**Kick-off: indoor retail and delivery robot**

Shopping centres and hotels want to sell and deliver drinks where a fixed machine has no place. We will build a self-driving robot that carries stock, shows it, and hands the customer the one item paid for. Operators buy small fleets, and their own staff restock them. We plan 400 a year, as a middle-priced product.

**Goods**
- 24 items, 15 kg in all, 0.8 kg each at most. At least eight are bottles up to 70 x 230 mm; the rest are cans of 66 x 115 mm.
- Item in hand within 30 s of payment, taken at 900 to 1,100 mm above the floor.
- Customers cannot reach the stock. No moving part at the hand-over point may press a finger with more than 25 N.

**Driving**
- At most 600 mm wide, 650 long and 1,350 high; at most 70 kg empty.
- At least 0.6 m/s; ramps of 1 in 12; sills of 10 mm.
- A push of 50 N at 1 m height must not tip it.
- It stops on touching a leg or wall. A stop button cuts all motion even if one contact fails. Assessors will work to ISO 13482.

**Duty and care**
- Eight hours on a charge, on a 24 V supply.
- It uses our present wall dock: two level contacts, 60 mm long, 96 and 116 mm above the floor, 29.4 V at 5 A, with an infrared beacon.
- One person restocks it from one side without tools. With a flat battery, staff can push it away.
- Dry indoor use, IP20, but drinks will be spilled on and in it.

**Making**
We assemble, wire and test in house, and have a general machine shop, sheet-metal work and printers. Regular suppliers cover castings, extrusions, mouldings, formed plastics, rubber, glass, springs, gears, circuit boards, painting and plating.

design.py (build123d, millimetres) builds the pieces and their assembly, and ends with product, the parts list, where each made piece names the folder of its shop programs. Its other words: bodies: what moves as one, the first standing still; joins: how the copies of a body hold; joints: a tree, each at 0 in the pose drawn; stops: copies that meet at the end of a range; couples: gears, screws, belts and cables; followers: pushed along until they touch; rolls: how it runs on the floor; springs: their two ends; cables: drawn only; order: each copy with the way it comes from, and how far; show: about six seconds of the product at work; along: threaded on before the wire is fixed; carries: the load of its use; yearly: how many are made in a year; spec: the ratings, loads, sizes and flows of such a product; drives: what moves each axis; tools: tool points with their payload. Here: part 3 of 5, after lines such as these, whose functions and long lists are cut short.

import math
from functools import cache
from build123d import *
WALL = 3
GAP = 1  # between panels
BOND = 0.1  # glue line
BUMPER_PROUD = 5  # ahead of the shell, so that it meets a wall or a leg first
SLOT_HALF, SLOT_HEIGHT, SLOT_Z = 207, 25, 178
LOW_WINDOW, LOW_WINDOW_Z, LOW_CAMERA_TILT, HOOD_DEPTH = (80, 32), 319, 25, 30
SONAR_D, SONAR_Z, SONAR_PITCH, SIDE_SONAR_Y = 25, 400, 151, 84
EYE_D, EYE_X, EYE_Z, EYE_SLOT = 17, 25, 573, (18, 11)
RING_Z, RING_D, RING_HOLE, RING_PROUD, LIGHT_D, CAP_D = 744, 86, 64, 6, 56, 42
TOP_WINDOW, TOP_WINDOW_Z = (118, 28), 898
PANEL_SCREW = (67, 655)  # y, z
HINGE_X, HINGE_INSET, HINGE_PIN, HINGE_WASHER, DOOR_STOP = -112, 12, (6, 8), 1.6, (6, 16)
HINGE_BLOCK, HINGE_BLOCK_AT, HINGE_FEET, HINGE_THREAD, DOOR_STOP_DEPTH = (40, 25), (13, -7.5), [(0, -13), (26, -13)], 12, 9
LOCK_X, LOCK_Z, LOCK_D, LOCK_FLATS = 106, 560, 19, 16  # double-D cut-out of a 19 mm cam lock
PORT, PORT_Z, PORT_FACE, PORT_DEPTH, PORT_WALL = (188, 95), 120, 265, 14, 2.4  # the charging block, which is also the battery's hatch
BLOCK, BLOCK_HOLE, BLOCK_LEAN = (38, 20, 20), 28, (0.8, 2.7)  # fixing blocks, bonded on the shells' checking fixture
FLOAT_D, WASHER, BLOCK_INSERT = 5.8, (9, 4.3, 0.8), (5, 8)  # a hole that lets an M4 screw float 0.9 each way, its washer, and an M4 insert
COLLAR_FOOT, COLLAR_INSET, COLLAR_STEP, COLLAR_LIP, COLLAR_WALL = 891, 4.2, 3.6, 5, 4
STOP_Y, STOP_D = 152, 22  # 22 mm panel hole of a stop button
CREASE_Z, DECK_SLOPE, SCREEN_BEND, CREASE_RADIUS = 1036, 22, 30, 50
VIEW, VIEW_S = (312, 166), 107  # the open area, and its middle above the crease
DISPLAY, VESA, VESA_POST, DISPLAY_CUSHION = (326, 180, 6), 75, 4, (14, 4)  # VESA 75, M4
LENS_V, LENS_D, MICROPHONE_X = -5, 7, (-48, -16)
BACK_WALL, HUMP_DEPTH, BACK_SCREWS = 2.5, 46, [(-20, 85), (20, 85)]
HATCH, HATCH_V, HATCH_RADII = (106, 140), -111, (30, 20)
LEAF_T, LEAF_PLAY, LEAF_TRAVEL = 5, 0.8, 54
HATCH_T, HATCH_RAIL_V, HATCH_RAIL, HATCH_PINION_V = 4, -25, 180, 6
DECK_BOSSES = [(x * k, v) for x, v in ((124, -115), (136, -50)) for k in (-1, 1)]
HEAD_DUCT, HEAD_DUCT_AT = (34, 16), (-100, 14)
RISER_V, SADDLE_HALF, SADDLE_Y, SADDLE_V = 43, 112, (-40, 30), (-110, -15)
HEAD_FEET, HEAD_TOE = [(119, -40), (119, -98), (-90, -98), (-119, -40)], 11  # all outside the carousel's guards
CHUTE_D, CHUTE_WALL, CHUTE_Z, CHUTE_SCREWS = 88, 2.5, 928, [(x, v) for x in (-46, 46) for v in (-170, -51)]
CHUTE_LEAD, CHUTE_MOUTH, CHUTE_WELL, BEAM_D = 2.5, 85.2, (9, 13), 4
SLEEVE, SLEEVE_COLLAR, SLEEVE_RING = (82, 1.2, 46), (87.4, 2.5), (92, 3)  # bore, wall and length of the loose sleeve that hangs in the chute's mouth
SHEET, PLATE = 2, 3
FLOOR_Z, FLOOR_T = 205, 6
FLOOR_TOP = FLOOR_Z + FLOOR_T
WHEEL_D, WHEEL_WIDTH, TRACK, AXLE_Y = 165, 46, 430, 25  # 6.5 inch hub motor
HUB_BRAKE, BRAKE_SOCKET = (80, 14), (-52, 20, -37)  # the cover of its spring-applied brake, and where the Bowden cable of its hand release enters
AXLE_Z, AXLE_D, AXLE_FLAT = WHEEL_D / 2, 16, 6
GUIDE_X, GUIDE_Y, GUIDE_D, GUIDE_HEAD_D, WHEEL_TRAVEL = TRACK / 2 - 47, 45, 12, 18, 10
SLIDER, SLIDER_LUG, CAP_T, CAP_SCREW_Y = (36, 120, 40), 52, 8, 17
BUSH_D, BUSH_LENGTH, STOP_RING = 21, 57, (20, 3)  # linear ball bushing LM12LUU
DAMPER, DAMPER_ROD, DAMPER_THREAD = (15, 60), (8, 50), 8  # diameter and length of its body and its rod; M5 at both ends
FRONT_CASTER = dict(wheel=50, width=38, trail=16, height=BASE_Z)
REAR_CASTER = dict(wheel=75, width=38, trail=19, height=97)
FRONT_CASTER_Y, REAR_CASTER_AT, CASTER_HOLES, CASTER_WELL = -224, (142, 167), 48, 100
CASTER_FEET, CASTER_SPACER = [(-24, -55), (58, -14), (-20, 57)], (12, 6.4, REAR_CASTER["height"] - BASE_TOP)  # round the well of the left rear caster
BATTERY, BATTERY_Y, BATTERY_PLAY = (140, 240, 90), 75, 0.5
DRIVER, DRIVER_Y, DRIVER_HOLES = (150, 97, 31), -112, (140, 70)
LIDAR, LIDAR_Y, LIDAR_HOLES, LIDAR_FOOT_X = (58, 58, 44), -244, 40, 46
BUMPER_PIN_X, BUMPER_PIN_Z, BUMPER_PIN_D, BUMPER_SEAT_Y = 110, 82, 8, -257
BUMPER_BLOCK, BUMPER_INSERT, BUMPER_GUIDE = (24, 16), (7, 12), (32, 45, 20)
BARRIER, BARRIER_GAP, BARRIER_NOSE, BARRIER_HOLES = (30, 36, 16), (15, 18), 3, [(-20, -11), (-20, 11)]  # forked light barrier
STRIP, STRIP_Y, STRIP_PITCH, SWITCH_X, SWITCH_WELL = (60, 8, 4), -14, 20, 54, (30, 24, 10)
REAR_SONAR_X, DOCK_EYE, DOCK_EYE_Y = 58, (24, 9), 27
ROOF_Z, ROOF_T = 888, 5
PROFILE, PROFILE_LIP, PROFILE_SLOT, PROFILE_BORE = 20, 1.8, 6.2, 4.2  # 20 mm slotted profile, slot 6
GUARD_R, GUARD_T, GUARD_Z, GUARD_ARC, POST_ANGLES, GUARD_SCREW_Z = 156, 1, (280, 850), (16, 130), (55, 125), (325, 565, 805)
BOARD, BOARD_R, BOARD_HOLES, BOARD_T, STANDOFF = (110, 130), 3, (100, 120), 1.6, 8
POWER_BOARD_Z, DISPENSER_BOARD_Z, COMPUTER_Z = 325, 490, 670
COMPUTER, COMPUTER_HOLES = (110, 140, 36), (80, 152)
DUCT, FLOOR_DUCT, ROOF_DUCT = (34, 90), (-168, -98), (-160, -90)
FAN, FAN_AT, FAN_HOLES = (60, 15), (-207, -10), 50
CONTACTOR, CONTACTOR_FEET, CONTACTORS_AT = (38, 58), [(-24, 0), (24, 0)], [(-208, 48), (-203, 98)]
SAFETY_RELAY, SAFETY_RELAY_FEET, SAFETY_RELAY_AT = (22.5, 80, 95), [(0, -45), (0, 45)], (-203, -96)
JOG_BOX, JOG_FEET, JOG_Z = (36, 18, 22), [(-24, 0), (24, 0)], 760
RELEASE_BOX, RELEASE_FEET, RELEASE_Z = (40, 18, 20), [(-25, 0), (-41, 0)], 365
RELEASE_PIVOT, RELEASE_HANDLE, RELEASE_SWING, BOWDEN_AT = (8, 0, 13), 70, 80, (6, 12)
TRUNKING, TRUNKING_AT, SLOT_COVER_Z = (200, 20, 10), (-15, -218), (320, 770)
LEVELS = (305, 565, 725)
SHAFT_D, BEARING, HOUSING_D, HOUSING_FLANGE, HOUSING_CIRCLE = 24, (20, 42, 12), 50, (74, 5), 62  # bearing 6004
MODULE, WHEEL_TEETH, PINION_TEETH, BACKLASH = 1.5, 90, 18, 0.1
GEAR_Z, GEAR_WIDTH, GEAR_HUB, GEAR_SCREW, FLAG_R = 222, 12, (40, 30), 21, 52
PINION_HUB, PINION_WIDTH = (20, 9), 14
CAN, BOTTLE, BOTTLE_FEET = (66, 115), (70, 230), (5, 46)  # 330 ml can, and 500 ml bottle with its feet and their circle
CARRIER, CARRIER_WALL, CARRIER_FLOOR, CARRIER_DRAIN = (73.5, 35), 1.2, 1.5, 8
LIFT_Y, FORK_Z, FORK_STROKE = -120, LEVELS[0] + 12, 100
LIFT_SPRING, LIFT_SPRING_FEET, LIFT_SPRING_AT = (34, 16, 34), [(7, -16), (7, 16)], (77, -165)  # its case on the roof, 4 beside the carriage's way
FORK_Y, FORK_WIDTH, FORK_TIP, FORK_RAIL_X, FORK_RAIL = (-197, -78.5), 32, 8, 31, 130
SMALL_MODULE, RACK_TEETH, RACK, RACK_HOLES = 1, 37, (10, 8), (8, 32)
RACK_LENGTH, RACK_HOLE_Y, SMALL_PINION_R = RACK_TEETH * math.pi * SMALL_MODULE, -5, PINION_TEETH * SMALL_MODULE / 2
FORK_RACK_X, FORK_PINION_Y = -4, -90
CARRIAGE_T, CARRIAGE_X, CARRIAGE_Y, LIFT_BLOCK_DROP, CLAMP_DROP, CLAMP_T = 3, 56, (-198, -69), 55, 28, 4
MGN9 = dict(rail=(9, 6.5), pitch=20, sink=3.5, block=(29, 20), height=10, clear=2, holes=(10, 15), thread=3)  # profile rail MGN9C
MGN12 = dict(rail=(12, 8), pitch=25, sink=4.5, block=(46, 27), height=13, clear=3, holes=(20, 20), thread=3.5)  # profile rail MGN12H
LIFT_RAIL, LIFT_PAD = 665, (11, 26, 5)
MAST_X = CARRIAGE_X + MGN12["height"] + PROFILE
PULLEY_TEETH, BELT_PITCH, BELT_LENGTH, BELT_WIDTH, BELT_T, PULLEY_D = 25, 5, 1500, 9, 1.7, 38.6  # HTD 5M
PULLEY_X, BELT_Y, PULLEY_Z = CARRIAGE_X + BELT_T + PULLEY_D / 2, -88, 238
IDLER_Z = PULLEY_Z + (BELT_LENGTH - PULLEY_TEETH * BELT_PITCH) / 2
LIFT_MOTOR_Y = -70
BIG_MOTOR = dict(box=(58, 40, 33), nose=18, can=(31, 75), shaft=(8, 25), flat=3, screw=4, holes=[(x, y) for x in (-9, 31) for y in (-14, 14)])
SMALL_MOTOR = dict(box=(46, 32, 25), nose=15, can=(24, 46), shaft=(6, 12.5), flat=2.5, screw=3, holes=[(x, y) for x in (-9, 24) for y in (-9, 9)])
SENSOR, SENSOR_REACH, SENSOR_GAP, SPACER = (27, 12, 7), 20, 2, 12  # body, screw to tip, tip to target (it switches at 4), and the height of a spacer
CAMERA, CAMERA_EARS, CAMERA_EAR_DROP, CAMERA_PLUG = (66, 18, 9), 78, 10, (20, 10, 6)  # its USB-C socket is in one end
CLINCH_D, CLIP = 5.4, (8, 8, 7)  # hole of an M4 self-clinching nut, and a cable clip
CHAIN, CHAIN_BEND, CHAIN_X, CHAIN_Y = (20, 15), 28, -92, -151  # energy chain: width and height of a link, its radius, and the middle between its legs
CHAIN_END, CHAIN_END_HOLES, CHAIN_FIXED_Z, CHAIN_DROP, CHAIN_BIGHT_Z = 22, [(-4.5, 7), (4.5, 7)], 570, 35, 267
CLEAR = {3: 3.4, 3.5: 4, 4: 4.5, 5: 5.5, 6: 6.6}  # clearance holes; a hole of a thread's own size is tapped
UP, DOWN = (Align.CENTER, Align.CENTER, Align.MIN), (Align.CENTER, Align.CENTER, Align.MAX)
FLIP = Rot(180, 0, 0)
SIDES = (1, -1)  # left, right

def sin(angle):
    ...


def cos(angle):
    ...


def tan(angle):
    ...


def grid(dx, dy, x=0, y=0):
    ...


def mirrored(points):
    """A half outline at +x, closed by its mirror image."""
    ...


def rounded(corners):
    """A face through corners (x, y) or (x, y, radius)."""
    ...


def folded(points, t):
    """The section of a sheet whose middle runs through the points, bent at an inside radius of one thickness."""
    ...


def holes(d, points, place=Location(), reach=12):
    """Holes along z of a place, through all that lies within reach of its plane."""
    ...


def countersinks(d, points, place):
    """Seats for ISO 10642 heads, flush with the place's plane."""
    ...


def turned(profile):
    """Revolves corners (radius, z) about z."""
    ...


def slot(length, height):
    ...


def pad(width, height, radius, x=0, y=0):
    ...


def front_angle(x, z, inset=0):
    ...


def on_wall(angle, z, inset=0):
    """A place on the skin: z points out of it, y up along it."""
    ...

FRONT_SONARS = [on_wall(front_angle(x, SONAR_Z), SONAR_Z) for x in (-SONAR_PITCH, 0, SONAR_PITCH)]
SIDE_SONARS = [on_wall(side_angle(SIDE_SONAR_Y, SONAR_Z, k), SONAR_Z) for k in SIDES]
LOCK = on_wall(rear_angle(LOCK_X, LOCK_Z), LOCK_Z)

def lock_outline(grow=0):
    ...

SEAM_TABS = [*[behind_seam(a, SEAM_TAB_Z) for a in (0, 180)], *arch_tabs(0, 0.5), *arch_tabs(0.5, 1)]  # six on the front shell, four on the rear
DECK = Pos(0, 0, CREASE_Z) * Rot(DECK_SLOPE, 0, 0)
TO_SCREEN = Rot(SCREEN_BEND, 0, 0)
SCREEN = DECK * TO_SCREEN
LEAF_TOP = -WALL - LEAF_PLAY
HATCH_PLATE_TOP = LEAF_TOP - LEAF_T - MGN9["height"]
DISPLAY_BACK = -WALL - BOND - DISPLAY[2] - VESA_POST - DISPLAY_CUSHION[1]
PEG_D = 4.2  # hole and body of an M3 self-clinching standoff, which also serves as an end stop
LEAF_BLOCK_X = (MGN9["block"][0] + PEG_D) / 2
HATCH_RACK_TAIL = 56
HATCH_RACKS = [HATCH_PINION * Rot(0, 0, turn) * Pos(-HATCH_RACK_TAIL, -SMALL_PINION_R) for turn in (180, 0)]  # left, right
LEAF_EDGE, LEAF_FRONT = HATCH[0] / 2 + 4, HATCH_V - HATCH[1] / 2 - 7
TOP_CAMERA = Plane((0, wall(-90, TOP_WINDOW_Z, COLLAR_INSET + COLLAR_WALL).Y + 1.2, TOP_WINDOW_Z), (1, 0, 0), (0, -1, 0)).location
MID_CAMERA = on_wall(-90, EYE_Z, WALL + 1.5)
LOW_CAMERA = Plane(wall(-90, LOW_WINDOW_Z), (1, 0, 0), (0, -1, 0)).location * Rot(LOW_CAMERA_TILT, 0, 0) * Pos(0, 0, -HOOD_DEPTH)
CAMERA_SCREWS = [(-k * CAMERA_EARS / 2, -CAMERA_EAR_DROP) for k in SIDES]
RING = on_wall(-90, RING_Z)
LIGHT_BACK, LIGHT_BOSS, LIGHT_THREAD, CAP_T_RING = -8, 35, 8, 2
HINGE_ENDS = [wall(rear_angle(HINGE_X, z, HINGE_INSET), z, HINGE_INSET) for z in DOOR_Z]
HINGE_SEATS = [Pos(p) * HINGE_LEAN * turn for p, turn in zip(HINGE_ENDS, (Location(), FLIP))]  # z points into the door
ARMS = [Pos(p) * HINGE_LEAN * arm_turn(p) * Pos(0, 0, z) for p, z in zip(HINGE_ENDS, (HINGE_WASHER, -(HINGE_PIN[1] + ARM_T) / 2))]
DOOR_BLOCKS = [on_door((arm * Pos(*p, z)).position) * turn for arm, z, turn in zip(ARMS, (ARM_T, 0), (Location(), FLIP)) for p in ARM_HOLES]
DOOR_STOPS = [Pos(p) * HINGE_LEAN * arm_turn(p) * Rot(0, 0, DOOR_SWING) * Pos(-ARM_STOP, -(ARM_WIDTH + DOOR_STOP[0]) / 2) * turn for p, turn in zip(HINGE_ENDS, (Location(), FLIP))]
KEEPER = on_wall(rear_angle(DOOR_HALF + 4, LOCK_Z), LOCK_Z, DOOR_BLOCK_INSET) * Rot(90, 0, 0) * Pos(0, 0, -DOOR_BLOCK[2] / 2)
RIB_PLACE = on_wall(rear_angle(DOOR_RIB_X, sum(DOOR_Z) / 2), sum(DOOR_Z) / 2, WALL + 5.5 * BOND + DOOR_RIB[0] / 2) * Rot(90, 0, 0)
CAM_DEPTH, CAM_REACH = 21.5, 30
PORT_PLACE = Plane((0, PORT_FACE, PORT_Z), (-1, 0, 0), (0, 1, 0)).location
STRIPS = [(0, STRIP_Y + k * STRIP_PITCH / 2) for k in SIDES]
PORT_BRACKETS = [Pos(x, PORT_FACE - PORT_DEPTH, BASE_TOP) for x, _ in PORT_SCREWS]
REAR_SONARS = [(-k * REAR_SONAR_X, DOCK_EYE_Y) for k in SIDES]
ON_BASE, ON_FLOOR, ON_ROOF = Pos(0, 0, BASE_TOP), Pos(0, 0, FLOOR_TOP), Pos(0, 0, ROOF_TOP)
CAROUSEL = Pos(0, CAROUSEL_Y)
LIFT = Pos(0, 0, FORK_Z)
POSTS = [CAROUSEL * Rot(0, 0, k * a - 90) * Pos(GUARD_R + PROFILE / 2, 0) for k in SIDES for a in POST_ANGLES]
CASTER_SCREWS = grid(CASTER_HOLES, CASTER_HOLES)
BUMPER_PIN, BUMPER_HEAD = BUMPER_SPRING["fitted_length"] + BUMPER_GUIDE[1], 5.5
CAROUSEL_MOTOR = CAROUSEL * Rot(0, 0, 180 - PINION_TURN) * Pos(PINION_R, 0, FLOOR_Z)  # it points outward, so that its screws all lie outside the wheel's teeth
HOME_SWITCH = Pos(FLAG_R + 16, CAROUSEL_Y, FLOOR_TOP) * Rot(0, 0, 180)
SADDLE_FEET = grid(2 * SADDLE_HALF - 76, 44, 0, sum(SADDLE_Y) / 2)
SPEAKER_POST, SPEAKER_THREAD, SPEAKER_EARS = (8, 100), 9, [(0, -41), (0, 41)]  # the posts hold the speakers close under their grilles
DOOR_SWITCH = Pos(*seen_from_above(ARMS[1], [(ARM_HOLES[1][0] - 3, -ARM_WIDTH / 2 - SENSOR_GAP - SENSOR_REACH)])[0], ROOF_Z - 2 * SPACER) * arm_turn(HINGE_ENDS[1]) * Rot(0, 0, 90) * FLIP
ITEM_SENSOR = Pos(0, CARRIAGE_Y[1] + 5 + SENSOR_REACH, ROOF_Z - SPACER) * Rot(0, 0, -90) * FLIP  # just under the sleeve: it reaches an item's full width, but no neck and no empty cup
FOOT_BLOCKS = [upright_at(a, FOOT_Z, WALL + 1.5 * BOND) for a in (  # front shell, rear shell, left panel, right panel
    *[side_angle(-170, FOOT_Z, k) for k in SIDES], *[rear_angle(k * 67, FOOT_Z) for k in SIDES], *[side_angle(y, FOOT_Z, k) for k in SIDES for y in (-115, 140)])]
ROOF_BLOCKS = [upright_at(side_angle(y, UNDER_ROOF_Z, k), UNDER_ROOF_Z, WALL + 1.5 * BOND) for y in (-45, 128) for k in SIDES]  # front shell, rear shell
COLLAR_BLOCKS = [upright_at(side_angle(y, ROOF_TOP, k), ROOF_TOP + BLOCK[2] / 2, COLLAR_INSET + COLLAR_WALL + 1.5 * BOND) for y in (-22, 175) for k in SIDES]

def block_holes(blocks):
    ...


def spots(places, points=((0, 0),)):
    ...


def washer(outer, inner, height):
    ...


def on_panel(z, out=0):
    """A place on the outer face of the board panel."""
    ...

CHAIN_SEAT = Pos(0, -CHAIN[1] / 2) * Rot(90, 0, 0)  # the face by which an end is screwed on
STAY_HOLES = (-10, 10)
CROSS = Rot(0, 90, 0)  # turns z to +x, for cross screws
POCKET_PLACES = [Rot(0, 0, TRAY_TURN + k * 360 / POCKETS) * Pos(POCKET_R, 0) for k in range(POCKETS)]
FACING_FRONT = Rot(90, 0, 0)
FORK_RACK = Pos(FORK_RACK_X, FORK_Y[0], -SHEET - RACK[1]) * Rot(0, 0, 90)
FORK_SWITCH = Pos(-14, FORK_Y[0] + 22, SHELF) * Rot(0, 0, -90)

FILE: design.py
def in_mesh(rack, along):
    """The place of a pinion that stands so far along a rack, with a tooth in the nearest gap."""
    pitch = math.pi * SMALL_MODULE
    gap = (along // pitch + 0.5) * pitch
    return rack * Pos(along, SMALL_PINION_R) * Rot(0, 0, math.degrees((gap - along) / SMALL_PINION_R) - 90)


@cache
def make_lift_pad():
    with BuildPart() as cushion:
        extrude(pad(*LIFT_PAD[:2], 2), LIFT_PAD[2])
    return cushion.part


# ---------------------------------------------------------------- frame of the head, in the deck's frame

ON_HATCH_PLATE, UNDER_HATCH_PLATE = Pos(0, 0, HATCH_PLATE_TOP), Pos(0, 0, HATCH_PLATE_TOP - HATCH_T)
HATCH_MOTOR = UNDER_HATCH_PLATE * Pos(0, HATCH_PINION_V) * Rot(0, 0, 180)
HATCH_RAIL_SCREWS = [(x, HATCH_RAIL_V) for x in (-80, -40, 40, 80)]
HATCH_PEGS = [(x * (2 * LEAF_BLOCK_X + LEAF_TRAVEL), HATCH_RAIL_V + 7.6) for x in (0, 1, -1)]
RACK_BACK_V = HATCH_PINION_V + SMALL_PINION_R + RACK[0] - SMALL_MODULE
HATCH_SWITCHES = [ON_HATCH_PLATE * Pos(x, v) * Rot(0, 0, a) * Pos(-SENSOR_REACH - SENSOR_GAP, 0) for x, v, a in (
    (RACK_LENGTH - HATCH_RACK_TAIL, HATCH_PINION_V - SMALL_PINION_R - 2.5, 180),  # shut: the end of the right rack
    (-2.5 - LEAF_BLOCK_X - LEAF_TRAVEL, HATCH_RAIL_V - MGN9["block"][1] / 2, 90))]  # open: the steel middle of the right block's side
BEAM = [ON_HATCH_PLATE * Pos(k * (HATCH[0] / 2 + 22), HATCH_V - 20) * Rot(0, 0, 90 + k * 90) for k in SIDES]
SLIDE_STRIP, SLIDE_STRIP_NOSE, SLIDE_STRIP_V, SLIDE_STRIP_SCREWS = (140, 8, MGN9["height"] - 0.2), 3.5, LEAF_FRONT - 4, [(-55, 0), (55, 0)]
RACK_GUIDE = (0, RACK_BACK_V + 5.1)
SADDLE_HEADS = [(k * (SADDLE_HALF - 18), v) for k in SIDES for v in (SADDLE_V[0] + 12, SADDLE_V[1] - 30)]
VESA_HOLES = grid(VESA, VESA, 0, VIEW_S)


@cache
def make_hatch_plate():
    """Carries the hatch drive; its tongue rises behind the screen."""
    middle, behind = HATCH_PLATE_TOP - HATCH_T / 2, DISPLAY_BACK - HATCH_T / 2
    knee, end = [tuple((TO_SCREEN * Pos(0, s, behind)).position)[1:] for s in ((RISER_V + behind * sin(SCREEN_BEND)) / cos(SCREEN_BEND), VIEW_S + VESA / 2 + 8)]
    with BuildPart() as plate:
        extrude(ON_HATCH_PLATE * rounded(mirrored([(74, SLIDE_STRIP_V - 5, 8), (132, -124, 20), (145, -50, 20), (120, RISER_V - 2 * HATCH_T, 8)])), -HATCH_T)
        extrude(Plane.YZ * folded([(RISER_V - 2 * HATCH_T, middle), (RISER_V, middle), knee, end], HATCH_T), VESA / 2 + 10, both=True)
        extrude(ON_HATCH_PLATE * Pos(0, (LIFT_Y + middle * sin(DECK_SLOPE)) / cos(DECK_SLOPE)) * Rot(0, 0, 90) * slot(CHUTE_D + 18, CHUTE_D + 9), -HATCH_T, mode=Mode.SUBTRACT)
        extrude(ON_HATCH_PLATE * Pos(HEAD_DUCT_AT) * slot(*HEAD_DUCT), -HATCH_T, mode=Mode.SUBTRACT)
        holes(8, spots([HATCH_MOTOR]), ON_HATCH_PLATE, 5)
        holes(CLEAR[3], spots([HATCH_MOTOR], SMALL_MOTOR["holes"]) + spots([Pos(0, SLIDE_STRIP_V)], SLIDE_STRIP_SCREWS) + [RACK_GUIDE], ON_HATCH_PLATE, 5)
        holes(PEG_D, HATCH_PEGS, ON_HATCH_PLATE, 5)
        holes(3, HATCH_RAIL_SCREWS + CHUTE_SCREWS + spots(HATCH_SWITCHES + BEAM), ON_HATCH_PLATE, 5)
        holes(CLEAR[4], SADDLE_HEADS + DECK_BOSSES, ON_HATCH_PLATE, 5)
        holes(FLOAT_D, VESA_HOLES, TO_SCREEN * Pos(0, 0, behind), 3)
        holes(4, BACK_SCREWS, TO_SCREEN * Pos(0, 0, behind), 3)
    return plate.part


CHUTE = Pos(0, LIFT_Y, CHUTE_Z)  # its own frame is upright, with the origin in its mouth
CHUTE_SEAT, CHUTE_FLOOR = (CHUTE.inverse() * DECK * Pos(0, 0, z) for z in (HATCH_PLATE_TOP, LEAF_TOP - LEAF_T - GAP))
CHUTE_BEAM = CHUTE_SEAT * Pos(0, BEAM[0].position.Y, SENSOR[2] / 2) * CROSS


def chute_cone(grow, low):
    """The throat, or the same grown by its wall, with one degree of draft."""
    r = CHUTE_D / 2 + grow + (low - CHUTE_LEAD) * tan(1)
    return Pos(0, 0, low) * Solid.make_cone(r, r + CHUTE_D * tan(1), CHUTE_D)


def chute_wells(grow=0):
    """The hollows of its four legs, or the same grown by their walls."""
    deep = (LEAF_TOP - LEAF_T - GAP - HATCH_PLATE_TOP - CHUTE_WALL + grow) / cos(DECK_SLOPE)
    ends = ((0, grow), (deep, grow - deep * tan(1.5)))
    return [Solid.make_loft([Pos(0, 0, -z) * CHUTE_FLOOR * pad(*[size + 2 * more for size in CHUTE_WELL], 3 + more, x, v + 2).outer_wire() for z, more in ends], ruled=True) for x, v in CHUTE_SCREWS]


@cache
def chute_as_moulded():
    """A floor close under the leaves, with an upright throat. The sleeve hangs on the ledge in its mouth."""
    with BuildPart() as chute:
        add(chute_cone(CHUTE_WALL, 0))
        split(bisect_by=Plane(CHUTE_FLOOR), keep=Keep.BOTTOM)
        extrude(CHUTE_FLOOR * pad(HATCH[0] + 2, HATCH[1] + 5, 6, y=HATCH_V + 0.5), CHUTE_WALL / cos(DECK_SLOPE), dir=(0, 0, -1))
        add(chute_wells(CHUTE_WALL))
        add([chute_cone(0, CHUTE_LEAD), *chute_wells()], mode=Mode.SUBTRACT)
        Cone(CHUTE_MOUTH / 2 + 0.3, CHUTE_MOUTH / 2, CHUTE_LEAD, align=UP, mode=Mode.SUBTRACT)
    return chute.part


@cache
def make_hatch_chute():
    with BuildPart() as chute:
        add(chute_as_moulded())
        holes(CLEAR[3], CHUTE_SCREWS, CHUTE_SEAT, 4)
        holes(BEAM_D, [(0, 0)], CHUTE_BEAM, CHUTE_D)
    return chute.part


@cache
def make_throat_sleeve():
    """Hangs so low that the full width of a can or a bottle plugs it before the hatch opens. Only its weight keeps it down: the cup, or anything caught at its wall, lifts it."""
    (bore, thick, length), (collar, high) = SLEEVE, SLEEVE_COLLAR
    r = bore / 2
    with BuildPart() as sleeve:
        turned([(r + 0.4, 0), (r + thick, 0), (r + thick, length - high), (collar / 2, length - high), (collar / 2, length), (r + 1, length), (r, length - 1), (r, 2)])
    return sleeve.part


@cache
def make_sleeve_ring():
    """Bonded round the sleeve's foot once that hangs in the chute, so that it can't be pulled out."""
    return washer(SLEEVE_RING[0], SLEEVE[0] + 2 * SLEEVE[1] + 2 * BOND, SLEEVE_RING[1])


ON_HEAD_FOOT = ON_ROOF * Pos(0, 0, HATCH_T)


@cache
def make_head_foot():
    """Lies under the saddle. Its ears and toes take the head's four screws, where a driver comes straight up outside the carousel."""
    (x, ear), (_, toe), (right, _), _ = HEAD_FEET
    r, (front, rear) = HEAD_TOE, SADDLE_Y
    with BuildPart() as foot:
        extrude(rounded([(SADDLE_HALF, rear, 4), (x + r, ear + r, 8), (x + r, toe - r, 8), (x - r, toe - r, 8), (x - r, front, 4), (right + r, front, 4), (right + r, toe - r, 8),
                         (right - r, toe - r, 8), (right - r, ear - r, 4), (-x - r, ear - r, 8), (-x - r, ear + r, 8), (-SADDLE_HALF, rear, 4)]), HATCH_T)
        holes(4, HEAD_FEET)
        countersinks(4, [(i, -k) for i, k in SADDLE_FEET], FLIP)
    return foot.part


@cache
def make_head_saddle():
    """Stands on its foot, and holds the hatch plate at the deck's slope."""
    x, t = SADDLE_HALF - HATCH_T / 2, HATCH_T / 2
    flange, top = ON_HEAD_FOOT.inverse() * DECK * UNDER_HATCH_PLATE, 16
    upper = [tuple((flange * Pos(0, v, -top)).position)[1:] for v in SADDLE_V[::-1]]
    with BuildPart() as saddle:
        extrude(Plane.XZ.offset(-SADDLE_Y[0]) * folded(mirrored([(x, top), (x, t)]), HATCH_T), SADDLE_Y[1] - SADDLE_Y[0], dir=(0, 1, 0))
        for k in SIDES:
            extrude(Plane.YZ.offset(k * x) * rounded([(SADDLE_Y[0], top), (SADDLE_Y[1], top), *upper]), t, both=True)
            add(flange * Solid.extrude(Plane.XZ.offset(-SADDLE_V[0]) * folded([(k * x, -top), (k * x, -t), (k * (x - 26), -t)], HATCH_T), (0, SADDLE_V[1] - SADDLE_V[0], 0)))
        holes(4, SADDLE_FEET)
        holes(4, SADDLE_HEADS, flange, 5)
    return saddle.part


def slide_strip_section():
    """Its rear face is bevelled to clear the chute."""
    _, width, height = SLIDE_STRIP
    return [(-width / 2, 0), (width / 2, 0), (width / 2 + SLIDE_STRIP_NOSE, height), (-width / 2, height)]


@cache
def make_slide_strip():
    with BuildPart() as strip:
        extrude(Plane.YZ * rounded(slide_strip_section()), SLIDE_STRIP[0] / 2, both=True)
        holes(3, SLIDE_STRIP_SCREWS)
    return strip.part


@cache
def make_rack_guide():
    return washer(10, 3, RACK[1] + 1)


# ---------------------------------------------------------------- bought parts, modelled simply

HEADS = {  # diameter and height of the head, and the key
    "ISO4762": {3: (5.5, 3, 2.5), 4: (7, 4, 3), 5: (8.5, 5, 4), 6: (10, 6, 5)},
    "ISO7380": {3: (5.7, 1.65, 2), 4: (7.6, 2.2, 2.5), 5: (9.5, 2.75, 3)},
    "ISO10642": {3: (6.7, 0, 2), 4: (8.96, 0, 2.5), 5: (11.2, 0, 3)},
    "ISO4026": {4: (4, 0, 2)},
    "TAPPING": {2.9: (5.5, 2.4, 2), 3.5: (6.6, 2.9, 2.5)},
}


@cache
def screw(standard, d, length):
    head, height, key = HEADS[standard][d]
    r, h = d / 2, head / 2
    top = {"ISO4762": [(r, 0), (h, 0), (h, height), (0, height)], "ISO10642": [(r, r - h), (h, 0), (0, 0)], "ISO4026": [(r, 0), (0, 0)]}
    dome = [(r, 0), (h, 0), (h, 0.15 * height), (0.85 * h, 0.5 * height), (0.5 * h, height), (0, height)]
    tip = [(0.3, -length), (r, 0.8 * d - length)] if standard == "TAPPING" else [(r - 0.12 * d, -length), (r, 0.12 * d - length)]
    with BuildPart() as part:
        turned([(0, -length), *tip, *top.get(standard, dome)])
        with BuildSketch(Plane.XY.offset(height)):
            RegularPolygon(key / 2, 6, major_radius=False)
        extrude(amount=-0.4 * d, mode=Mode.SUBTRACT)
    return part.part


def lathe_part(profile):
    with BuildPart() as part:
        turned(profile)
    return part.part


def hex_nut(flats, bore, height):
    with BuildPart() as nut:
        with BuildSketch():
            RegularPolygon(flats / 2, 6, major_radius=False)
            Circle(bore / 2, mode=Mode.SUBTRACT)
        extrude(amount=height)
    return nut.part


AXLE_NUT_AT = GUIDE_X - SLIDER[0] / 2 - TRACK / 2  # the slider's inner face, along the axle
AXLE_END = AXLE_NUT_AT - 10


@cache
def make_hub_stator():
    """z points outward from the middle of the tyre; the flat is at +x. The arm houses the brake's hand release, whose inside is left out."""
    r, shoulder_z, (x, y, z) = AXLE_D / 2, GUIDE_X + SLIDER[0] / 2 - TRACK / 2, BRAKE_SOCKET
    with BuildPart() as stator:
        turned([(0, AXLE_END), (r - 1, AXLE_END), (r, AXLE_END + 1), (r, shoulder_z), (11, shoulder_z), (11, -16), (55, -16), (55, 16), (0, 16)])
        with Locations((AXLE_FLAT + 5, 0, shoulder_z)):
            Box(10, AXLE_D, 60, align=DOWN, mode=Mode.SUBTRACT)
        with BuildSketch(Plane.XY.offset(shoulder_z + 0.5)):
            SlotCenterPoint((x / 2, y / 2), (x, y), 24)
        extrude(amount=4)
        with Locations(BRAKE_SOCKET):
            Cylinder(4, shoulder_z + 1 - z, align=UP)
    return stator.part


@cache
def make_hub_wheel():
    r, w = WHEEL_D / 2, WHEEL_WIDTH / 2
    side = [(58, w), (60, w - 2), (64, w - 2), (66, w), (r, w, 10), (r, 8), (r - 1.5, 7.5), (r - 1.5, 5.5), (r, 5)]
    cover = [(0, w + HUB_BRAKE[1]), (HUB_BRAKE[0] / 2, w + HUB_BRAKE[1], 4), (HUB_BRAKE[0] / 2, w)]
    return lathe_part([*cover, *side, *[(p[0], -p[1], *p[2:]) for p in side[::-1]], (11.1, -w), (11.1, -16.5), (55.5, -16.5), (55.5, 16.5), (0, 16.5)])


def caster_axle(size):
    return 0, size["trail"], size["wheel"] / 2 - size["height"]


@cache
def make_caster_plate():
    with BuildPart() as plate:
        extrude(pad(CASTER_HOLES + 14, CASTER_HOLES + 14, 6), -3)
        Cylinder(18, 9, align=DOWN)
        holes(CLEAR[5], CASTER_SCREWS)
    return plate.part


def caster_fork(size):
    _, y, z = caster_axle(size)
    with BuildPart() as fork:
        with Locations((0, 0, -9.05)):
            Cylinder(20, 6, align=DOWN)
        extrude(Plane.YZ * rounded([(-14, -15), (18, -15), (y + 12, z - 10, 8), (y - 12, z - 10, 8)]), 4, both=True)
        holes(8.1, [(-z, y)], CROSS)
    return fork.part


def caster_wheel(size):
    r, w = size["wheel"] / 2, size["width"] / 2
    half = [(0, w), (r - 11, w), (r - 10, w - 1.5), (r - 8, w), (r, w, r / 8), (r, 4.5, 2), (4, 4.5)]
    return lathe_part(half + [(p[0], -p[1], *p[2:]) for p in half[::-1]])


def gearmotor(size):
    """Worm gearmotor with an encoder at its tail. The output leaves the face z = 0; the motor lies along +x."""
    (length, width, height), nose = size["box"], size["nose"]
    with BuildPart() as motor:
        extrude(pad(length, width, 3, x=length / 2 - nose), -height)
        with Locations(Pos(length - nose, 0, -height / 2) * CROSS):
            Cylinder(size["can"][0] / 2, size["can"][1], align=UP)
        holes(size["shaft"][0] + 0.06, [(0, 0)], reach=15.1)
        holes(size["screw"], size["holes"], reach=9)
    return motor.part


def motor_shaft(size):
    d, length = size["shaft"]
    with BuildPart() as shaft:
        turned([(0, -15), (d / 2, -15), (d / 2, length - 0.4), (d / 2 - 0.4, length), (0, length)])
        with Locations((size["flat"] + d / 2, 0, 2)):
            Box(d, d, length, align=UP, mode=Mode.SUBTRACT)
    return shaft.part


def rail(size, length):
    (width, height), pitch = size["rail"], size["pitch"]
    count = int((length - 10) // pitch) + (length != FORK_RAIL)
    with BuildPart() as bar:
        Box(length, width, height, align=UP)
        with Locations(*[(0, k * width / 2, height - 2.2) for k in SIDES]):
            Box(length, 1.6, 1.6, mode=Mode.SUBTRACT)
        with Locations((0, 0, height)), GridLocations(pitch, 0, count, 1):
            CounterBoreHole(1.75, 3, size["sink"])
    return bar.part


def rail_block(size):
    (width, height), (length, wide) = size["rail"], size["block"]
    with BuildPart() as block:
        with Locations((0, 0, size["height"])):
            Box(length, wide, size["height"] - size["clear"], align=DOWN)
        Box(length, width + 0.06, height + 0.03, align=UP, mode=Mode.SUBTRACT)
        with Locations(*[(0, k * (width / 2 - 0.2), height - 2.2) for k in SIDES]):
            Box(length, 1.1, 1.54)
        holes(3, grid(*size["holes"]), Pos(0, 0, size["height"]), size["thread"] + 0.6)
    return block.part


def toothed_wheel(low):
    """An HTD 5M wheel of 14 between its outer faces, with both flanges."""
    with BuildPart() as wheel:
        with BuildSketch(Plane.XY.offset(low)):
            Circle(PULLEY_D / 2)
            with PolarLocations(PULLEY_D / 2 - 0.6, PULLEY_TEETH):
                Circle(1.55, mode=Mode.SUBTRACT)
        extrude(amount=14)
        with Locations((0, 0, low), (0, 0, low + 13)):
            Cylinder(PULLEY_D / 2 + 1.5, 1, align=UP)
    return wheel.part


PULLEY_HUB, SLIP_HUB, PULLEY_FACE, IDLER_FACE = 22, (14, 30), LIFT_MOTOR_Y - BELT_Y - 7, 9
PULLEY_SCREW = Pos(PULLEY_HUB / 2, 0, PULLEY_FACE - 3.5) * CROSS


@cache
def make_lift_pulley():
    with BuildPart() as pulley:
        add(toothed_wheel(PULLEY_FACE))
        holes(SLIP_HUB[0] + 0.04, [(0, 0)], reach=30)
    return pulley.part


@cache
def make_slip_hub():
    """Holds the pulley between two friction discs. Discs, disc spring and the sealed nut are drawn as one with it."""
    (sleeve, disc), near, far = (d / 2 for d in SLIP_HUB), PULLEY_FACE, PULLEY_FACE + 14
    with BuildPart() as hub:
        turned([(0, near - 7), (PULLEY_HUB / 2, near - 7), (PULLEY_HUB / 2, near - 1), (disc, near - 1), (disc, near), (sleeve, near), (sleeve, far), (disc, far), (disc, far + 2),
                (10, far + 3), (10, far + 8), (0, far + 8)])
        holes(BIG_MOTOR["shaft"][0] + 0.02, [(0, 0)], reach=40)
        holes(4, [(0, 0)], PULLEY_SCREW, 9)
    return hub.part


@cache
def make_idler_wheel():
    with BuildPart() as wheel:
        add(toothed_wheel(IDLER_FACE))
        holes(9.06, [(0, 0)], reach=30)
    return wheel.part


IDLER_LENGTH = IDLER_FACE + 16


@cache
def make_idler_sleeve():
    a, b = IDLER_FACE - 0.1, IDLER_FACE + 14.1
    return lathe_part([(2.6, 0), (7, 0), (7, a), (4.5, a), (4.5, b), (7, b), (7, IDLER_LENGTH), (2.6, IDLER_LENGTH)])


@cache
def make_lift_belt():
    """Drawn without its teeth."""
    with BuildPart() as belt:
        with BuildSketch():
            with Locations((0, (IDLER_Z - PULLEY_Z) / 2)):
                SlotCenterToCenter(IDLER_Z - PULLEY_Z, PULLEY_D + 2 * BELT_T, rotation=90)
                SlotCenterToCenter(IDLER_Z - PULLEY_Z, PULLEY_D, rotation=90, mode=Mode.SUBTRACT)
        extrude(amount=BELT_WIDTH / 2, both=True)
    return belt.part


@cache
def make_belt_clamp():
    """Its lands seat on the carriage, and the channel between them takes the belt's teeth, which are left out."""
    with BuildPart() as clamp:
        extrude(Pos(0, 0, -CLAMP_T) * pad(18, 26, 2), CLAMP_T + BELT_T)
        Box(18, BELT_WIDTH + 1, BELT_T, align=UP, mode=Mode.SUBTRACT)
        holes(CLEAR[3], [(0, -9), (0, 9)])
    return clamp.part


@cache
def make_slot_nut():
    """z = 0 is the profile's face, and the slot runs along x. The sprung ball that keeps it where it is put is left out."""
    with BuildPart() as nut:
        extrude(Plane.YZ * rounded(mirrored([(2.9, -0.4), (2.9, -PROFILE_LIP), (5, -PROFILE_LIP), (5, -3.2), (3.3, -5)])), 5, both=True)
        holes(3, [(0, 0)])
    return nut.part


@cache
def make_flat_sensor():
    """Origin at its screw; it senses at its +x end, ahead or upward by its type, and the lead leaves the other."""
    with BuildPart() as sensor:
        extrude(pad(*SENSOR[:2], 1.5, x=SENSOR_REACH - SENSOR[0] / 2), SENSOR[2])
        holes(3.2, [(0, 0)])
    return sensor.part


@cache
def make_bumper_switch():
    """Origin under the beam. The pin's head breaks it, and the shank keeps it dark for the rest of the stroke."""
    length, width, height = BARRIER
    with BuildPart() as barrier:
        extrude(pad(length, width, 2, x=BARRIER_NOSE - length / 2), height)
        with Locations((BARRIER_NOSE - BARRIER_GAP[0] / 2, 0)):
            Box(*BARRIER_GAP, height, align=UP, mode=Mode.SUBTRACT)
        holes(CLEAR[3], BARRIER_HOLES, reach=height)
    return barrier.part


@cache
def make_dock_receiver():
    with BuildPart() as receiver:
        extrude(Pos(0, 0, -0.5) * slot(DOCK_EYE[0] - 0.2, DOCK_EYE[1] - 0.2), -WALL)
        extrude(Pos(0, 0, -WALL - BOND) * pad(DOCK_EYE[0] + 10, DOCK_EYE[1] + 8, 2), WALL + BOND - PORT_DEPTH)
    return receiver.part


@cache
def make_lock_barrel():
    with BuildPart() as barrel:
        turned([(0, 2.5), (10, 2.5), (11.5, 1), (11.5, 0), (0, 0)])
        extrude(lock_outline(), -18)
        holes(13, [(0, 0)], reach=20)
    return barrel.part


@cache
def make_camera():
    """With the plug of its lead in place."""
    with BuildPart() as camera:
        extrude(pad(*CAMERA[:2], 3), -CAMERA[2])
        extrude(Pos(0, 0, -CAMERA[2]) * pad(CAMERA_EARS + 9, CAMERA[1], 3, y=4.5 - CAMERA_EAR_DROP), -2)
        with Locations((-(CAMERA[0] + CAMERA_PLUG[0]) / 2, 0, -CAMERA[2] / 2 - 0.5)):
            Box(*CAMERA_PLUG)
        holes(9, [(-EYE_X, 0), (EYE_X, 0)], reach=1)
        holes(5, [(-6, 0), (6, 0)], reach=1)
        holes(3.2, CAMERA_SCREWS)
    return camera.part


@cache
def make_sonar():
    r = SONAR_D / 2 - 0.1
    return lathe_part([(0, -0.6), (7.5, -0.6), (7.5, -1.4), (8.5, -1.4), (8.5, -0.3), (r - 0.8, -0.3), (r, -1), (r, -4), (r + 2, -4), (r + 2, -18), (0, -18)])


@cache
def make_lidar():
    with BuildPart() as lidar:
        extrude(pad(*LIDAR[:2], 8), LIDAR[2])
        turned([(0, LIDAR[2]), (27, LIDAR[2]), (27, LIDAR[2] + 5), (25, LIDAR[2] + 6), (27, LIDAR[2] + 18), (27, LIDAR[2] + 22, 2), (0, LIDAR[2] + 22)])
        holes(3, grid(LIDAR_HOLES, LIDAR_HOLES), reach=8)
    return lidar.part


@cache
def make_battery():
    with BuildPart() as battery:
        extrude(pad(*BATTERY[:2], 6), BATTERY[2])
        fillet(battery.faces().sort_by(Axis.Z)[-1].edges(), 3)
    return battery.part


@cache
def make_wheel_driver():
    length, width, height = DRIVER
    with BuildPart() as driver:
        extrude(pad(length, width, 3), 3)
        extrude(pad(length - 22, width, 3), height)
        with Locations((0, 0, height)), GridLocations(9, 0, 11, 1):
            Box(4, 40, 4, mode=Mode.SUBTRACT)
        holes(CLEAR[4], grid(*DRIVER_HOLES))
    return driver.part


@cache
def make_computer():
    width, length, height = COMPUTER
    with BuildPart() as computer:
        extrude(pad(width - 14, COMPUTER_HOLES[1] + 12, 3), 2)
        extrude(pad(width, length, 4), height)
        with Locations((0, 0, height)), GridLocations(8, 0, 12, 1):
            Box(4.5, length, 16, mode=Mode.SUBTRACT)
        holes(CLEAR[4], grid(*COMPUTER_HOLES))
    return computer.part


@cache
def make_display():
    with BuildPart() as display:
        extrude(pad(*DISPLAY[:2], 3), -DISPLAY[2])
        with Locations(*grid(VESA, VESA)):
            Cylinder(6, DISPLAY[2] + VESA_POST, align=DOWN)
        holes(4, grid(VESA, VESA), Pos(0, 0, -DISPLAY[2] - VESA_POST), 7)
    return display.part


@cache
def make_face_camera():
    with BuildPart() as camera:
        Cylinder(LENS_D / 2 - 0.05, 4.5, align=DOWN)
        extrude(Pos(0, 0, -4.5) * pad(8.5, 8.5, 1), -3)
    return camera.part


@cache
def make_idler_nut():
    """ISO 7040 M5, with its nylon ring."""
    with BuildPart() as nut:
        add(hex_nut(8, 5, 4.7))
        with Locations((0, 0, 4.7)):
            Cone(3.75, 3.2, 1.5, align=UP)
        Cylinder(2.5, 6.2, align=UP, mode=Mode.SUBTRACT)
    return nut.part

def clinched(length):
    """A self-clinching standoff: its root is pressed into the sheet. The head, which sinks in flush, is left out."""
    with BuildPart() as standoff:
        Cylinder(PEG_D / 2, length, align=UP)
        Cylinder(PEG_D / 2 + 0.04, SHEET, align=UP)
        Cylinder(1.5, length, align=UP, mode=Mode.SUBTRACT)
    return standoff.part


@cache
def make_speaker():
    with BuildPart() as speaker:
        extrude(pad(14, 92, 3), 2)
        extrude(pad(30, 70, 4), 17)
        extrude(Pos(0, 0, 17) * Rot(0, 0, 90) * slot(58, 22), -2, mode=Mode.SUBTRACT)
        holes(CLEAR[3], SPEAKER_EARS)
    return speaker.part


@cache
def make_fan():
    with BuildPart() as fan:
        extrude(pad(FAN[0], FAN[0], 4), FAN[1])
        holes(FAN[0] - 4, [(0, 0)], reach=FAN[1])
        Cylinder(13, FAN[1] - 1, align=UP)
        with PolarLocations(20, 4, 45):
            Box(20, 3, 2, align=UP)
        with Locations((0, 0, 8)), PolarLocations(19, 7):
            Box(15, 13, 1, rotation=(35, 0, 0))
        holes(CLEAR[4], grid(FAN_HOLES, FAN_HOLES), reach=FAN[1])
    return fan.part


def grommet(length, width, depth):
    """Its lip behind the plate is left out."""
    with BuildPart() as ring:
        extrude(slot(length + 5, width + 5), 1.5)
        extrude(slot(length + 0.04, width + 0.04), -depth)
        extrude(slot(length - 3, width - 3), 10, both=True, mode=Mode.SUBTRACT)
    return ring.part


@cache
def make_cable_clip():
    """The lead runs along x. The ribs of its stem are left out."""
    with BuildPart() as clip:
        Box(*CLIP, align=UP)
        Cylinder(PEG_D / 2 + 0.04, CARRIAGE_T, align=DOWN)
        holes(3.9, [(-CLIP[2] / 2, 0)], CROSS)
        with Locations((0, 0, CLIP[2])):
            Box(CLIP[0], 2, 5, mode=Mode.SUBTRACT)
    return clip.part


@cache
def make_lead_clip():
    """Stuck on by its foot. The lead runs along x."""
    with BuildPart() as clip:
        extrude(pad(12, 12, 2), 1.2)
        Box(*CLIP, align=UP)
        holes(2.9, [(-CLIP[2] / 2, 0)], CROSS)
        with Locations((0, 0, CLIP[2])):
            Box(CLIP[0], 1.5, 6, mode=Mode.SUBTRACT)
    return clip.part


@cache
def make_chain_end():
    """The links hang from z = 0. The comb at its top, to which the leads are tied, is left out."""
    with BuildPart() as end:
        Box(*CHAIN, CHAIN_END, align=UP)
        Box(CHAIN[0] - 4, CHAIN[1] - 8, CHAIN_END, align=UP, mode=Mode.SUBTRACT)
        holes(3, CHAIN_END_HOLES, CHAIN_SEAT, 5)
    return end.part


@cache
def make_trunking():
    length, width, height = TRUNKING
    with BuildPart() as trunking:
        Box(*TRUNKING, align=UP)
        with Locations((0, 0, 1)):
            Box(length, width - 2, height - 2, align=UP, mode=Mode.SUBTRACT)
    return trunking.part


@cache
def make_slot_cover():
    """Shuts a lead into a slot of the mast; its face, at y = 0, lies flush."""
    half, lip = PROFILE_SLOT / 2 - 0.03, PROFILE_LIP + 0.03
    with BuildPart() as cover:
        extrude(rounded(mirrored([(half, 0), (half, lip), (half + 0.5, lip), (half + 0.5, lip + 0.6), (half - 0.1, lip + 2.4), (half - 0.5, lip + 2.4), (half - 0.5, 0.5)])), SLOT_COVER_Z[1] - SLOT_COVER_Z[0])
    return cover.part


@cache
def make_contactor():
    d, height = CONTACTOR
    with BuildPart() as contactor:
        extrude(slot(2 * CONTACTOR_FEET[1][0] + 10, 16), 3)
        turned([(0, 0), (d / 2, 0), (d / 2, height, 3), (0, height)])
        holes(CLEAR[4], CONTACTOR_FEET)
    return contactor.part


def lugged_box(size, feet, d):
    """A case on a 3 mm foot, which reaches out to the holes for screws of that size."""
    (a, b), (c, e) = (sorted(row) for row in zip(*feet))
    with BuildPart() as case:
        extrude(pad(b - a + 12, e - c + 12, 3, (a + b) / 2, (c + e) / 2), 3)
        extrude(pad(*size[:2], 2), size[2])
        holes(CLEAR[d], feet)
    return case.part


@cache
def make_jog_button():
    with BuildPart() as button:
        add(lugged_box(JOG_BOX, JOG_FEET, 3))
        Cylinder(7, JOG_BOX[2] + 3, align=UP)
    return button.part


@cache
def make_lift_spring():
    """A constant-force spring in its case. The thin band that runs from it down to the carriage is left out."""
    return lugged_box(LIFT_SPRING, LIFT_SPRING_FEET, 4)


@cache
def make_release_base():
    with BuildPart() as base:
        add(lugged_box(RELEASE_BOX, RELEASE_FEET, 3))
        with Locations((RELEASE_PIVOT[0] + 12, 0, 5)):
            Box(RELEASE_BOX[0], 8.1, RELEASE_BOX[2], align=UP, mode=Mode.SUBTRACT)
        holes(5.06, [(0, 0)], Pos(RELEASE_PIVOT) * FACING_FRONT)
    return base.part


@cache
def make_release_lever():
    """Origin on its pivot. Pulled down past centre it holds both brakes off, and stands in the door's way."""
    with BuildPart() as lever:
        extrude(Plane.XZ * Pos(RELEASE_HANDLE / 2 - 2.5, 0) * slot(RELEASE_HANDLE + 5, 10), 4, both=True)
        Cylinder(2.5, RELEASE_BOX[1], rotation=(90, 0, 0))
    return lever.part


def shoulder_screw(d, length, thread, reach, head, height):
    r, key = d / 2 - 0.02, 0.28 * d
    return lathe_part([(0, -reach), (thread / 2, -reach), (thread / 2, 0), (r, 0), (r, length), (head / 2, length), (head / 2, length + height),
                       (key, length + height), (key, length + height / 2), (0, length + height / 2)])


@cache
def make_main_switch():
    with BuildPart() as switch:
        Box(21, 15, 2, align=UP)
        Box(19, 12.7, 11, align=DOWN)
        Box(7.8, 4.8, 17, align=DOWN)
        extrude(Plane.XZ * rounded([(-8, 2), (8, 2), (8, 5), (-8, 3)]), 5, both=True)
    return switch.part


@cache
def make_lock_plug():
    with BuildPart() as plug:
        turned([(0, 2.5), (6.45, 2.5), (6.45, -18.1), (8, -18.1), (8, -CAM_DEPTH), (0, -CAM_DEPTH)])
        Box(6, 6, CAM_DEPTH + SHEET - 0.1, align=DOWN)
        Box(1.6, 8, 12, mode=Mode.SUBTRACT)
        holes(4, [(0, 0)], Pos(0, 0, -CAM_DEPTH - SHEET), 9)
    return plug.part


make_big_motor, make_small_motor = cache(lambda: gearmotor(BIG_MOTOR)), cache(lambda: gearmotor(SMALL_MOTOR))
make_big_shaft, make_small_shaft = cache(lambda: motor_shaft(BIG_MOTOR)), cache(lambda: motor_shaft(SMALL_MOTOR))
make_lift_rail, make_lift_block = cache(lambda: rail(MGN12, LIFT_RAIL)), cache(lambda: rail_block(MGN12))
make_fork_rail, make_hatch_rail, make_small_block = cache(lambda: rail(MGN9, FORK_RAIL)), cache(lambda: rail(MGN9, HATCH_RAIL)), cache(lambda: rail_block(MGN9))
make_inner_ring, make_outer_ring = cache(lambda: washer(27, BEARING[0], BEARING[2])), cache(lambda: washer(BEARING[1], 27.1, BEARING[2]))
make_board_standoff, make_hatch_peg, make_fork_peg = cache(lambda: clinched(STANDOFF)), cache(lambda: clinched(10)), cache(lambda: clinched(16))
make_clinch_nut = cache(lambda: lathe_part([(2, -0.9), (CLINCH_D / 2 + 0.04, -0.9), (CLINCH_D / 2 + 0.04, 0), (3.95, 0), (3.95, 2), (2, 2)]))
make_bumper_insert = cache(lambda: lathe_part([(3, 0), (BUMPER_INSERT[0] / 2 + 0.04, 0), (BUMPER_INSERT[0] / 2 + 0.04, -BUMPER_INSERT[1]), (3, -BUMPER_INSERT[1])]))
make_grommet, make_head_grommet = cache(lambda: grommet(*DUCT[::-1], FLOOR_T)), cache(lambda: grommet(*HEAD_DUCT, HATCH_T))
make_hinge_washer, make_switch_spacer = cache(lambda: washer(12, 6.4, HINGE_WASHER)), cache(lambda: washer(10, 3.2, SPACER))
make_door_stop = cache(lambda: lathe_part([(0, 0), (2.4, 0), (DOOR_STOP[0] / 2, 0.6), (DOOR_STOP[0] / 2, DOOR_STOP[1] - 0.6), (2.4, DOOR_STOP[1]), (0, DOOR_STOP[1])]))
make_axle_nut, make_lock_nut, make_stop_nut = cache(lambda: hex_nut(24, AXLE_D, 8)), cache(lambda: hex_nut(22, LOCK_D, 3)), cache(lambda: hex_nut(27, STOP_D, 5))
make_slider_bush = cache(lambda: washer(BUSH_D - 0.03, GUIDE_D + 0.04, BUSH_LENGTH))  # its balls are left out
make_float_washer = cache(lambda: washer(*WASHER))
make_collar_insert = cache(lambda: lathe_part([(2, 0), (BLOCK_INSERT[0] / 2 + 0.04, 0), (BLOCK_INSERT[0] / 2 + 0.04, -BLOCK_INSERT[1]), (2, -BLOCK_INSERT[1])]))
make_stop_button = cache(lambda: lathe_part([(0, 30), (6, 30), (19, 28, 4), (19, 19), (11, 17), (11, 9), (15, 8), (15, 0), (STOP_D / 2, 0), (STOP_D / 2, -16), (10, -16), (10, -40), (0, -40)]))
make_antenna = cache(lambda: lathe_part([(2, 0), (11, 0), (11, 9), (5, 14), (4, 78, 3), (0, 78), (0, 8), (2, 8)]))
make_bumper_pin = cache(lambda: shoulder_screw(BUMPER_PIN_D, BUMPER_PIN, 6, 11, 13, BUMPER_HEAD))
make_hinge_pin = cache(lambda: shoulder_screw(*HINGE_PIN, 5, 9.5, 10, 4.5))
make_can = cache(lambda: lathe_part([(0, 0), (27, 0), (CAN[0] / 2, 8), (CAN[0] / 2, CAN[1] - 14), (27, CAN[1] - 3), (27, CAN[1]), (25, CAN[1]), (25, CAN[1] - 3), (0, CAN[1] - 3)]))
make_caster_fork, make_caster_wheel = cache(lambda: caster_fork(FRONT_CASTER)), cache(lambda: caster_wheel(FRONT_CASTER))
make_rear_caster_fork, make_rear_caster_wheel = cache(lambda: caster_fork(REAR_CASTER)), cache(lambda: caster_wheel(REAR_CASTER))
make_caster_spacer, make_safety_relay = cache(lambda: washer(*CASTER_SPACER)), cache(lambda: lugged_box(SAFETY_RELAY, SAFETY_RELAY_FEET, 4))


@cache
def make_damper_body():
    """Hangs from z = 0."""
    (d, length), bore = DAMPER, DAMPER_ROD[0] / 2 + 0.03
    return lathe_part([(0, -DAMPER_THREAD), (2.5, -DAMPER_THREAD), (2.5, 0), (d / 2, 0), (d / 2, -length, 1), (bore, -length), (bore, -DAMPER_THREAD - 4), (0, -DAMPER_THREAD - 4)])


@cache
def make_damper_rod():
    d, length = DAMPER_ROD
    return lathe_part([(0, -DAMPER_THREAD), (2.5, -DAMPER_THREAD), (2.5, 0), (d / 2, 0), (d / 2, length), (0, length)])


@cache
def make_bottle():
    (d, height), (feet, circle) = BOTTLE, BOTTLE_FEET
    with BuildPart() as bottle:
        turned([(0, 6), (12, 6), (circle / 2 - 2, 0), (circle / 2 + 2, 0), (d / 2, 8, 16), (d / 2, 160, 50), (13, height - 24), (13, height - 16), (15, height - 16), (15, height), (0, height)])
        extrude([Rot(0, 0, k * 360 / feet) * (Plane.YZ.offset(13) * rounded([(-9, -1), (9, -1), (0, 14)])) for k in range(feet)], d / 2, mode=Mode.SUBTRACT)
    return bottle.part


# ---------------------------------------------------------------- the place of every copy

def on(frame, points, z=0):
    return [frame * Pos(x, y, z) for x, y in points]


def under(frame, points, z=0):
    """The same, facing down."""
    return [place * FLIP for place in on(frame, points, z)]


def on_blocks(blocks):
    return [block * Pos(-BLOCK_HOLE, 0, BLOCK[2] / 2) for block in blocks]


HERE = Location()
FACING_REAR, TURNED_OVER = Rot(-90, 0, 0), Rot(0, 180, 0)
HUBS = [Plane((k * TRACK / 2, AXLE_Y, AXLE_Z), (0, 0, -1), (k, 0, 0)).location for k in SIDES]
SLIDERS = [Pos(k * GUIDE_X, AXLE_Y, AXLE_Z) for k in SIDES]
GUIDE_POSTS = [(k * GUIDE_X, AXLE_Y + y) for k in SIDES for y in (-GUIDE_Y, GUIDE_Y)]
BUMPER_SEATS = [Pos(k * BUMPER_PIN_X, BUMPER_SEAT_Y, BUMPER_PIN_Z) * FACING_REAR * Rot(0, 0, 90 - k * 90) for k in SIDES]
HOUSINGS = [CAROUSEL * ON_FLOOR, CAROUSEL * Pos(0, 0, ROOF_Z) * FLIP]
BEARINGS = [place * Pos(0, 0, HOUSING_FLANGE[1] - BEARING[2]) for place in HOUSINGS]
CAROUSEL_PINION = CAROUSEL_MOTOR * Pos(0, 0, GEAR_Z - 1 - PINION_HUB[1] - FLOOR_Z) * Rot(0, 0, 180 / PINION_TEETH - 120)  # its set screw faces the door
TRAYS = [CAROUSEL * Pos(0, 0, z) for z in LEVELS]
SOLD_POCKET = 5  # of the lowest tray: its item stands on the fork
CARRIERS = [LIFT * Pos(0, LIFT_Y), *[tray * pocket for level, tray in enumerate(TRAYS) for k, pocket in enumerate(POCKET_PLACES) if (level, k) != (0, SOLD_POCKET)]]
GOODS = [place * Pos(0, 0, CARRIER_FLOOR) for place in CARRIERS]
SHELL_CLIPS = [on_wall(front_angle(x, z), z, WALL + 2 * BOND) * FLIP for x, z in ((-55, RING_Z), (-105, RING_Z), (-105, EYE_Z), (-110, LOW_WINDOW_Z + 15), (-115, 815))]
ROOF_CLIPS = under(HERE, [(70, 140), (-70, 140), (-70, -25)], ROOF_Z)
MAST_FACE = Plane((MAST_X - PROFILE, LIFT_Y, 0), (0, 0, 1), (-1, 0, 0)).location  # x is the height
LIFT_RAIL_Z = (FLOOR_TOP + ROOF_Z) / 2
LIFT_RAIL_SCREWS = [(LIFT_RAIL_Z + k * MGN12["pitch"], 0) for k in (-13, -9, -5, -1, 3, 7, 10, 13)]
LIFT_SWITCHES = [Pos(MAST_X - PROFILE / 2, LIFT_Y - PROFILE / 2, z) * FACING_FRONT for z in (FLOOR_TOP + 44, ROOF_Z - 44)]
LIFT_RANGE = [z + k * (LIFT_PAD[2] + MGN12["block"][0] / 2) + LIFT_BLOCK_DROP - FORK_Z for z, k in ((FLOOR_TOP, 1), (ROOF_Z, -1))]
LIFT_PAD_X = MAST_X - PROFILE - LIFT_PAD[0] / 2
GUARD_SEATS = [post * Pos(-PROFILE / 2, 0, z) * Rot(0, -90, 0) for post in POSTS for z in GUARD_SCREW_Z]
STAY_SEATS = [post * Pos(PROFILE / 2, 0, PANEL_SCREW[1] + z) * CROSS for post in POSTS for z in STAY_HOLES]
BOARDS = [on_panel(z, STANDOFF - SHEET) for z in (POWER_BOARD_Z, DISPENSER_BOARD_Z)]
FORK_PINION = LIFT * in_mesh(FORK_RACK, FORK_PINION_Y - FORK_Y[0])
HATCH_GEAR = DECK * in_mesh(HATCH_RACKS[1], HATCH_RACK_TAIL)
CAMERAS = [TOP_CAMERA, MID_CAMERA, LOW_CAMERA]
RING_BOARD = RING * Pos(0, 0, LIGHT_BACK - BOARD_T)
SWITCHES = {  # flat sensors that are screwed to a plate
    "Home switch": [HOME_SWITCH], "Fork switch": [LIFT * FORK_SWITCH], "Door switch": [DOOR_SWITCH], "Item sensor": [ITEM_SENSOR],
    "Lift switch": [place * Rot(0, 0, 180) for place in (LIFT_SWITCHES[0] * Rot(0, 0, 90), LIFT_SWITCHES[1] * Rot(0, 0, -90))],
    "Hatch switch": [DECK * place for place in HATCH_SWITCHES], "Light beam": [DECK * place for place in BEAM],
}
FLOATING = {  # the seats of the captive washers under screws in wide holes
    "Foot block screw": [p for block in FOOT_BLOCKS for p in under(block, [(-BLOCK_HOLE, 0)], -BLOCK[2] / 2)],
    "Roof block screw": [p for block in ROOF_BLOCKS for p in under(block, [(-BLOCK_HOLE, 0)], -BLOCK[2] / 2)],
    "Collar screw": under(HERE, block_holes(COLLAR_BLOCKS), ROOF_Z), "Head screw": under(HERE, HEAD_FEET, ROOF_Z), "Display screw": under(SCREEN, VESA_HOLES, DISPLAY_BACK - HATCH_T),
}

AT = {
    "Front shell": [HERE], "Rear shell": [HERE], "Left panel": [HERE], "Right panel": [HERE], "Service door": [HERE], "Bumper": [Pos(0, -BUMPER_PROUD)], "Collar": [HERE], "Rim dish": [HERE],
    "Deck": [DECK], "Screen back": [SCREEN], "Left leaf": [DECK * Pos(0, 0, LEAF_TOP)], "Right leaf": [DECK * Pos(0, 0, LEAF_TOP)],
    "Foot block": FOOT_BLOCKS, "Roof block": ROOF_BLOCKS, "Collar block": COLLAR_BLOCKS, "Collar insert": on_blocks(COLLAR_BLOCKS), "Seam tab": SEAM_TABS, "Deck seal": [HERE],
    "Float washer": [p for places in FLOATING.values() for p in places],
    "Lidar liner": [Pos(0, 0, SLOT_Z)],
    "Top camera holder": [TOP_CAMERA], "Mid camera holder": [MID_CAMERA], "Low camera hood": [LOW_CAMERA], "Camera": CAMERAS,
    "Top window": [Pos(0, 0, 0.2) * on_wall(-90, TOP_WINDOW_Z, COLLAR_INSET + 1.2)],
    "Ring bezel": [RING], "Light ring": [RING], "Ring cap": [RING * Pos(0, 0, RING_PROUD - CAP_T_RING)], "Ring board": [RING_BOARD],
    "Sonar": FRONT_SONARS + SIDE_SONARS + on(PORT_PLACE, REAR_SONARS), "Dock receiver": on(PORT_PLACE, [(0, DOCK_EYE_Y)]),
    "Lower hinge block": [Pos(HINGE_ENDS[0])], "Upper hinge block": [Pos(HINGE_ENDS[1])], "Door stop": [place * Pos(0, 0, -DOOR_STOP_DEPTH) for place in DOOR_STOPS],
    "Hinge washer": HINGE_SEATS[:1], "Hinge pin": HINGE_SEATS, "Door arm": ARMS, "Door block": DOOR_BLOCKS, "Door keeper": [KEEPER],
    "Lock barrel": [LOCK], "Lock plug": [LOCK], "Lock nut": [LOCK * Pos(0, 0, -WALL - 0.3) * FLIP], "Lock cam": [LOCK * Pos(0, 0, -CAM_DEPTH)],
    "Door rib": [RIB_PLACE], "Switch spacer": [DOOR_SWITCH * Pos(0, 0, -n * SPACER) for n in (2, 1)] + [ITEM_SENSOR * Pos(0, 0, -SPACER)],
    "Charging block": [PORT_PLACE], "Port bracket": PORT_BRACKETS, "Charging strip": on(PORT_PLACE, STRIPS), "Main switch": on(PORT_PLACE, [(SWITCH_X, STRIP_Y)], -SWITCH_WELL[2]),
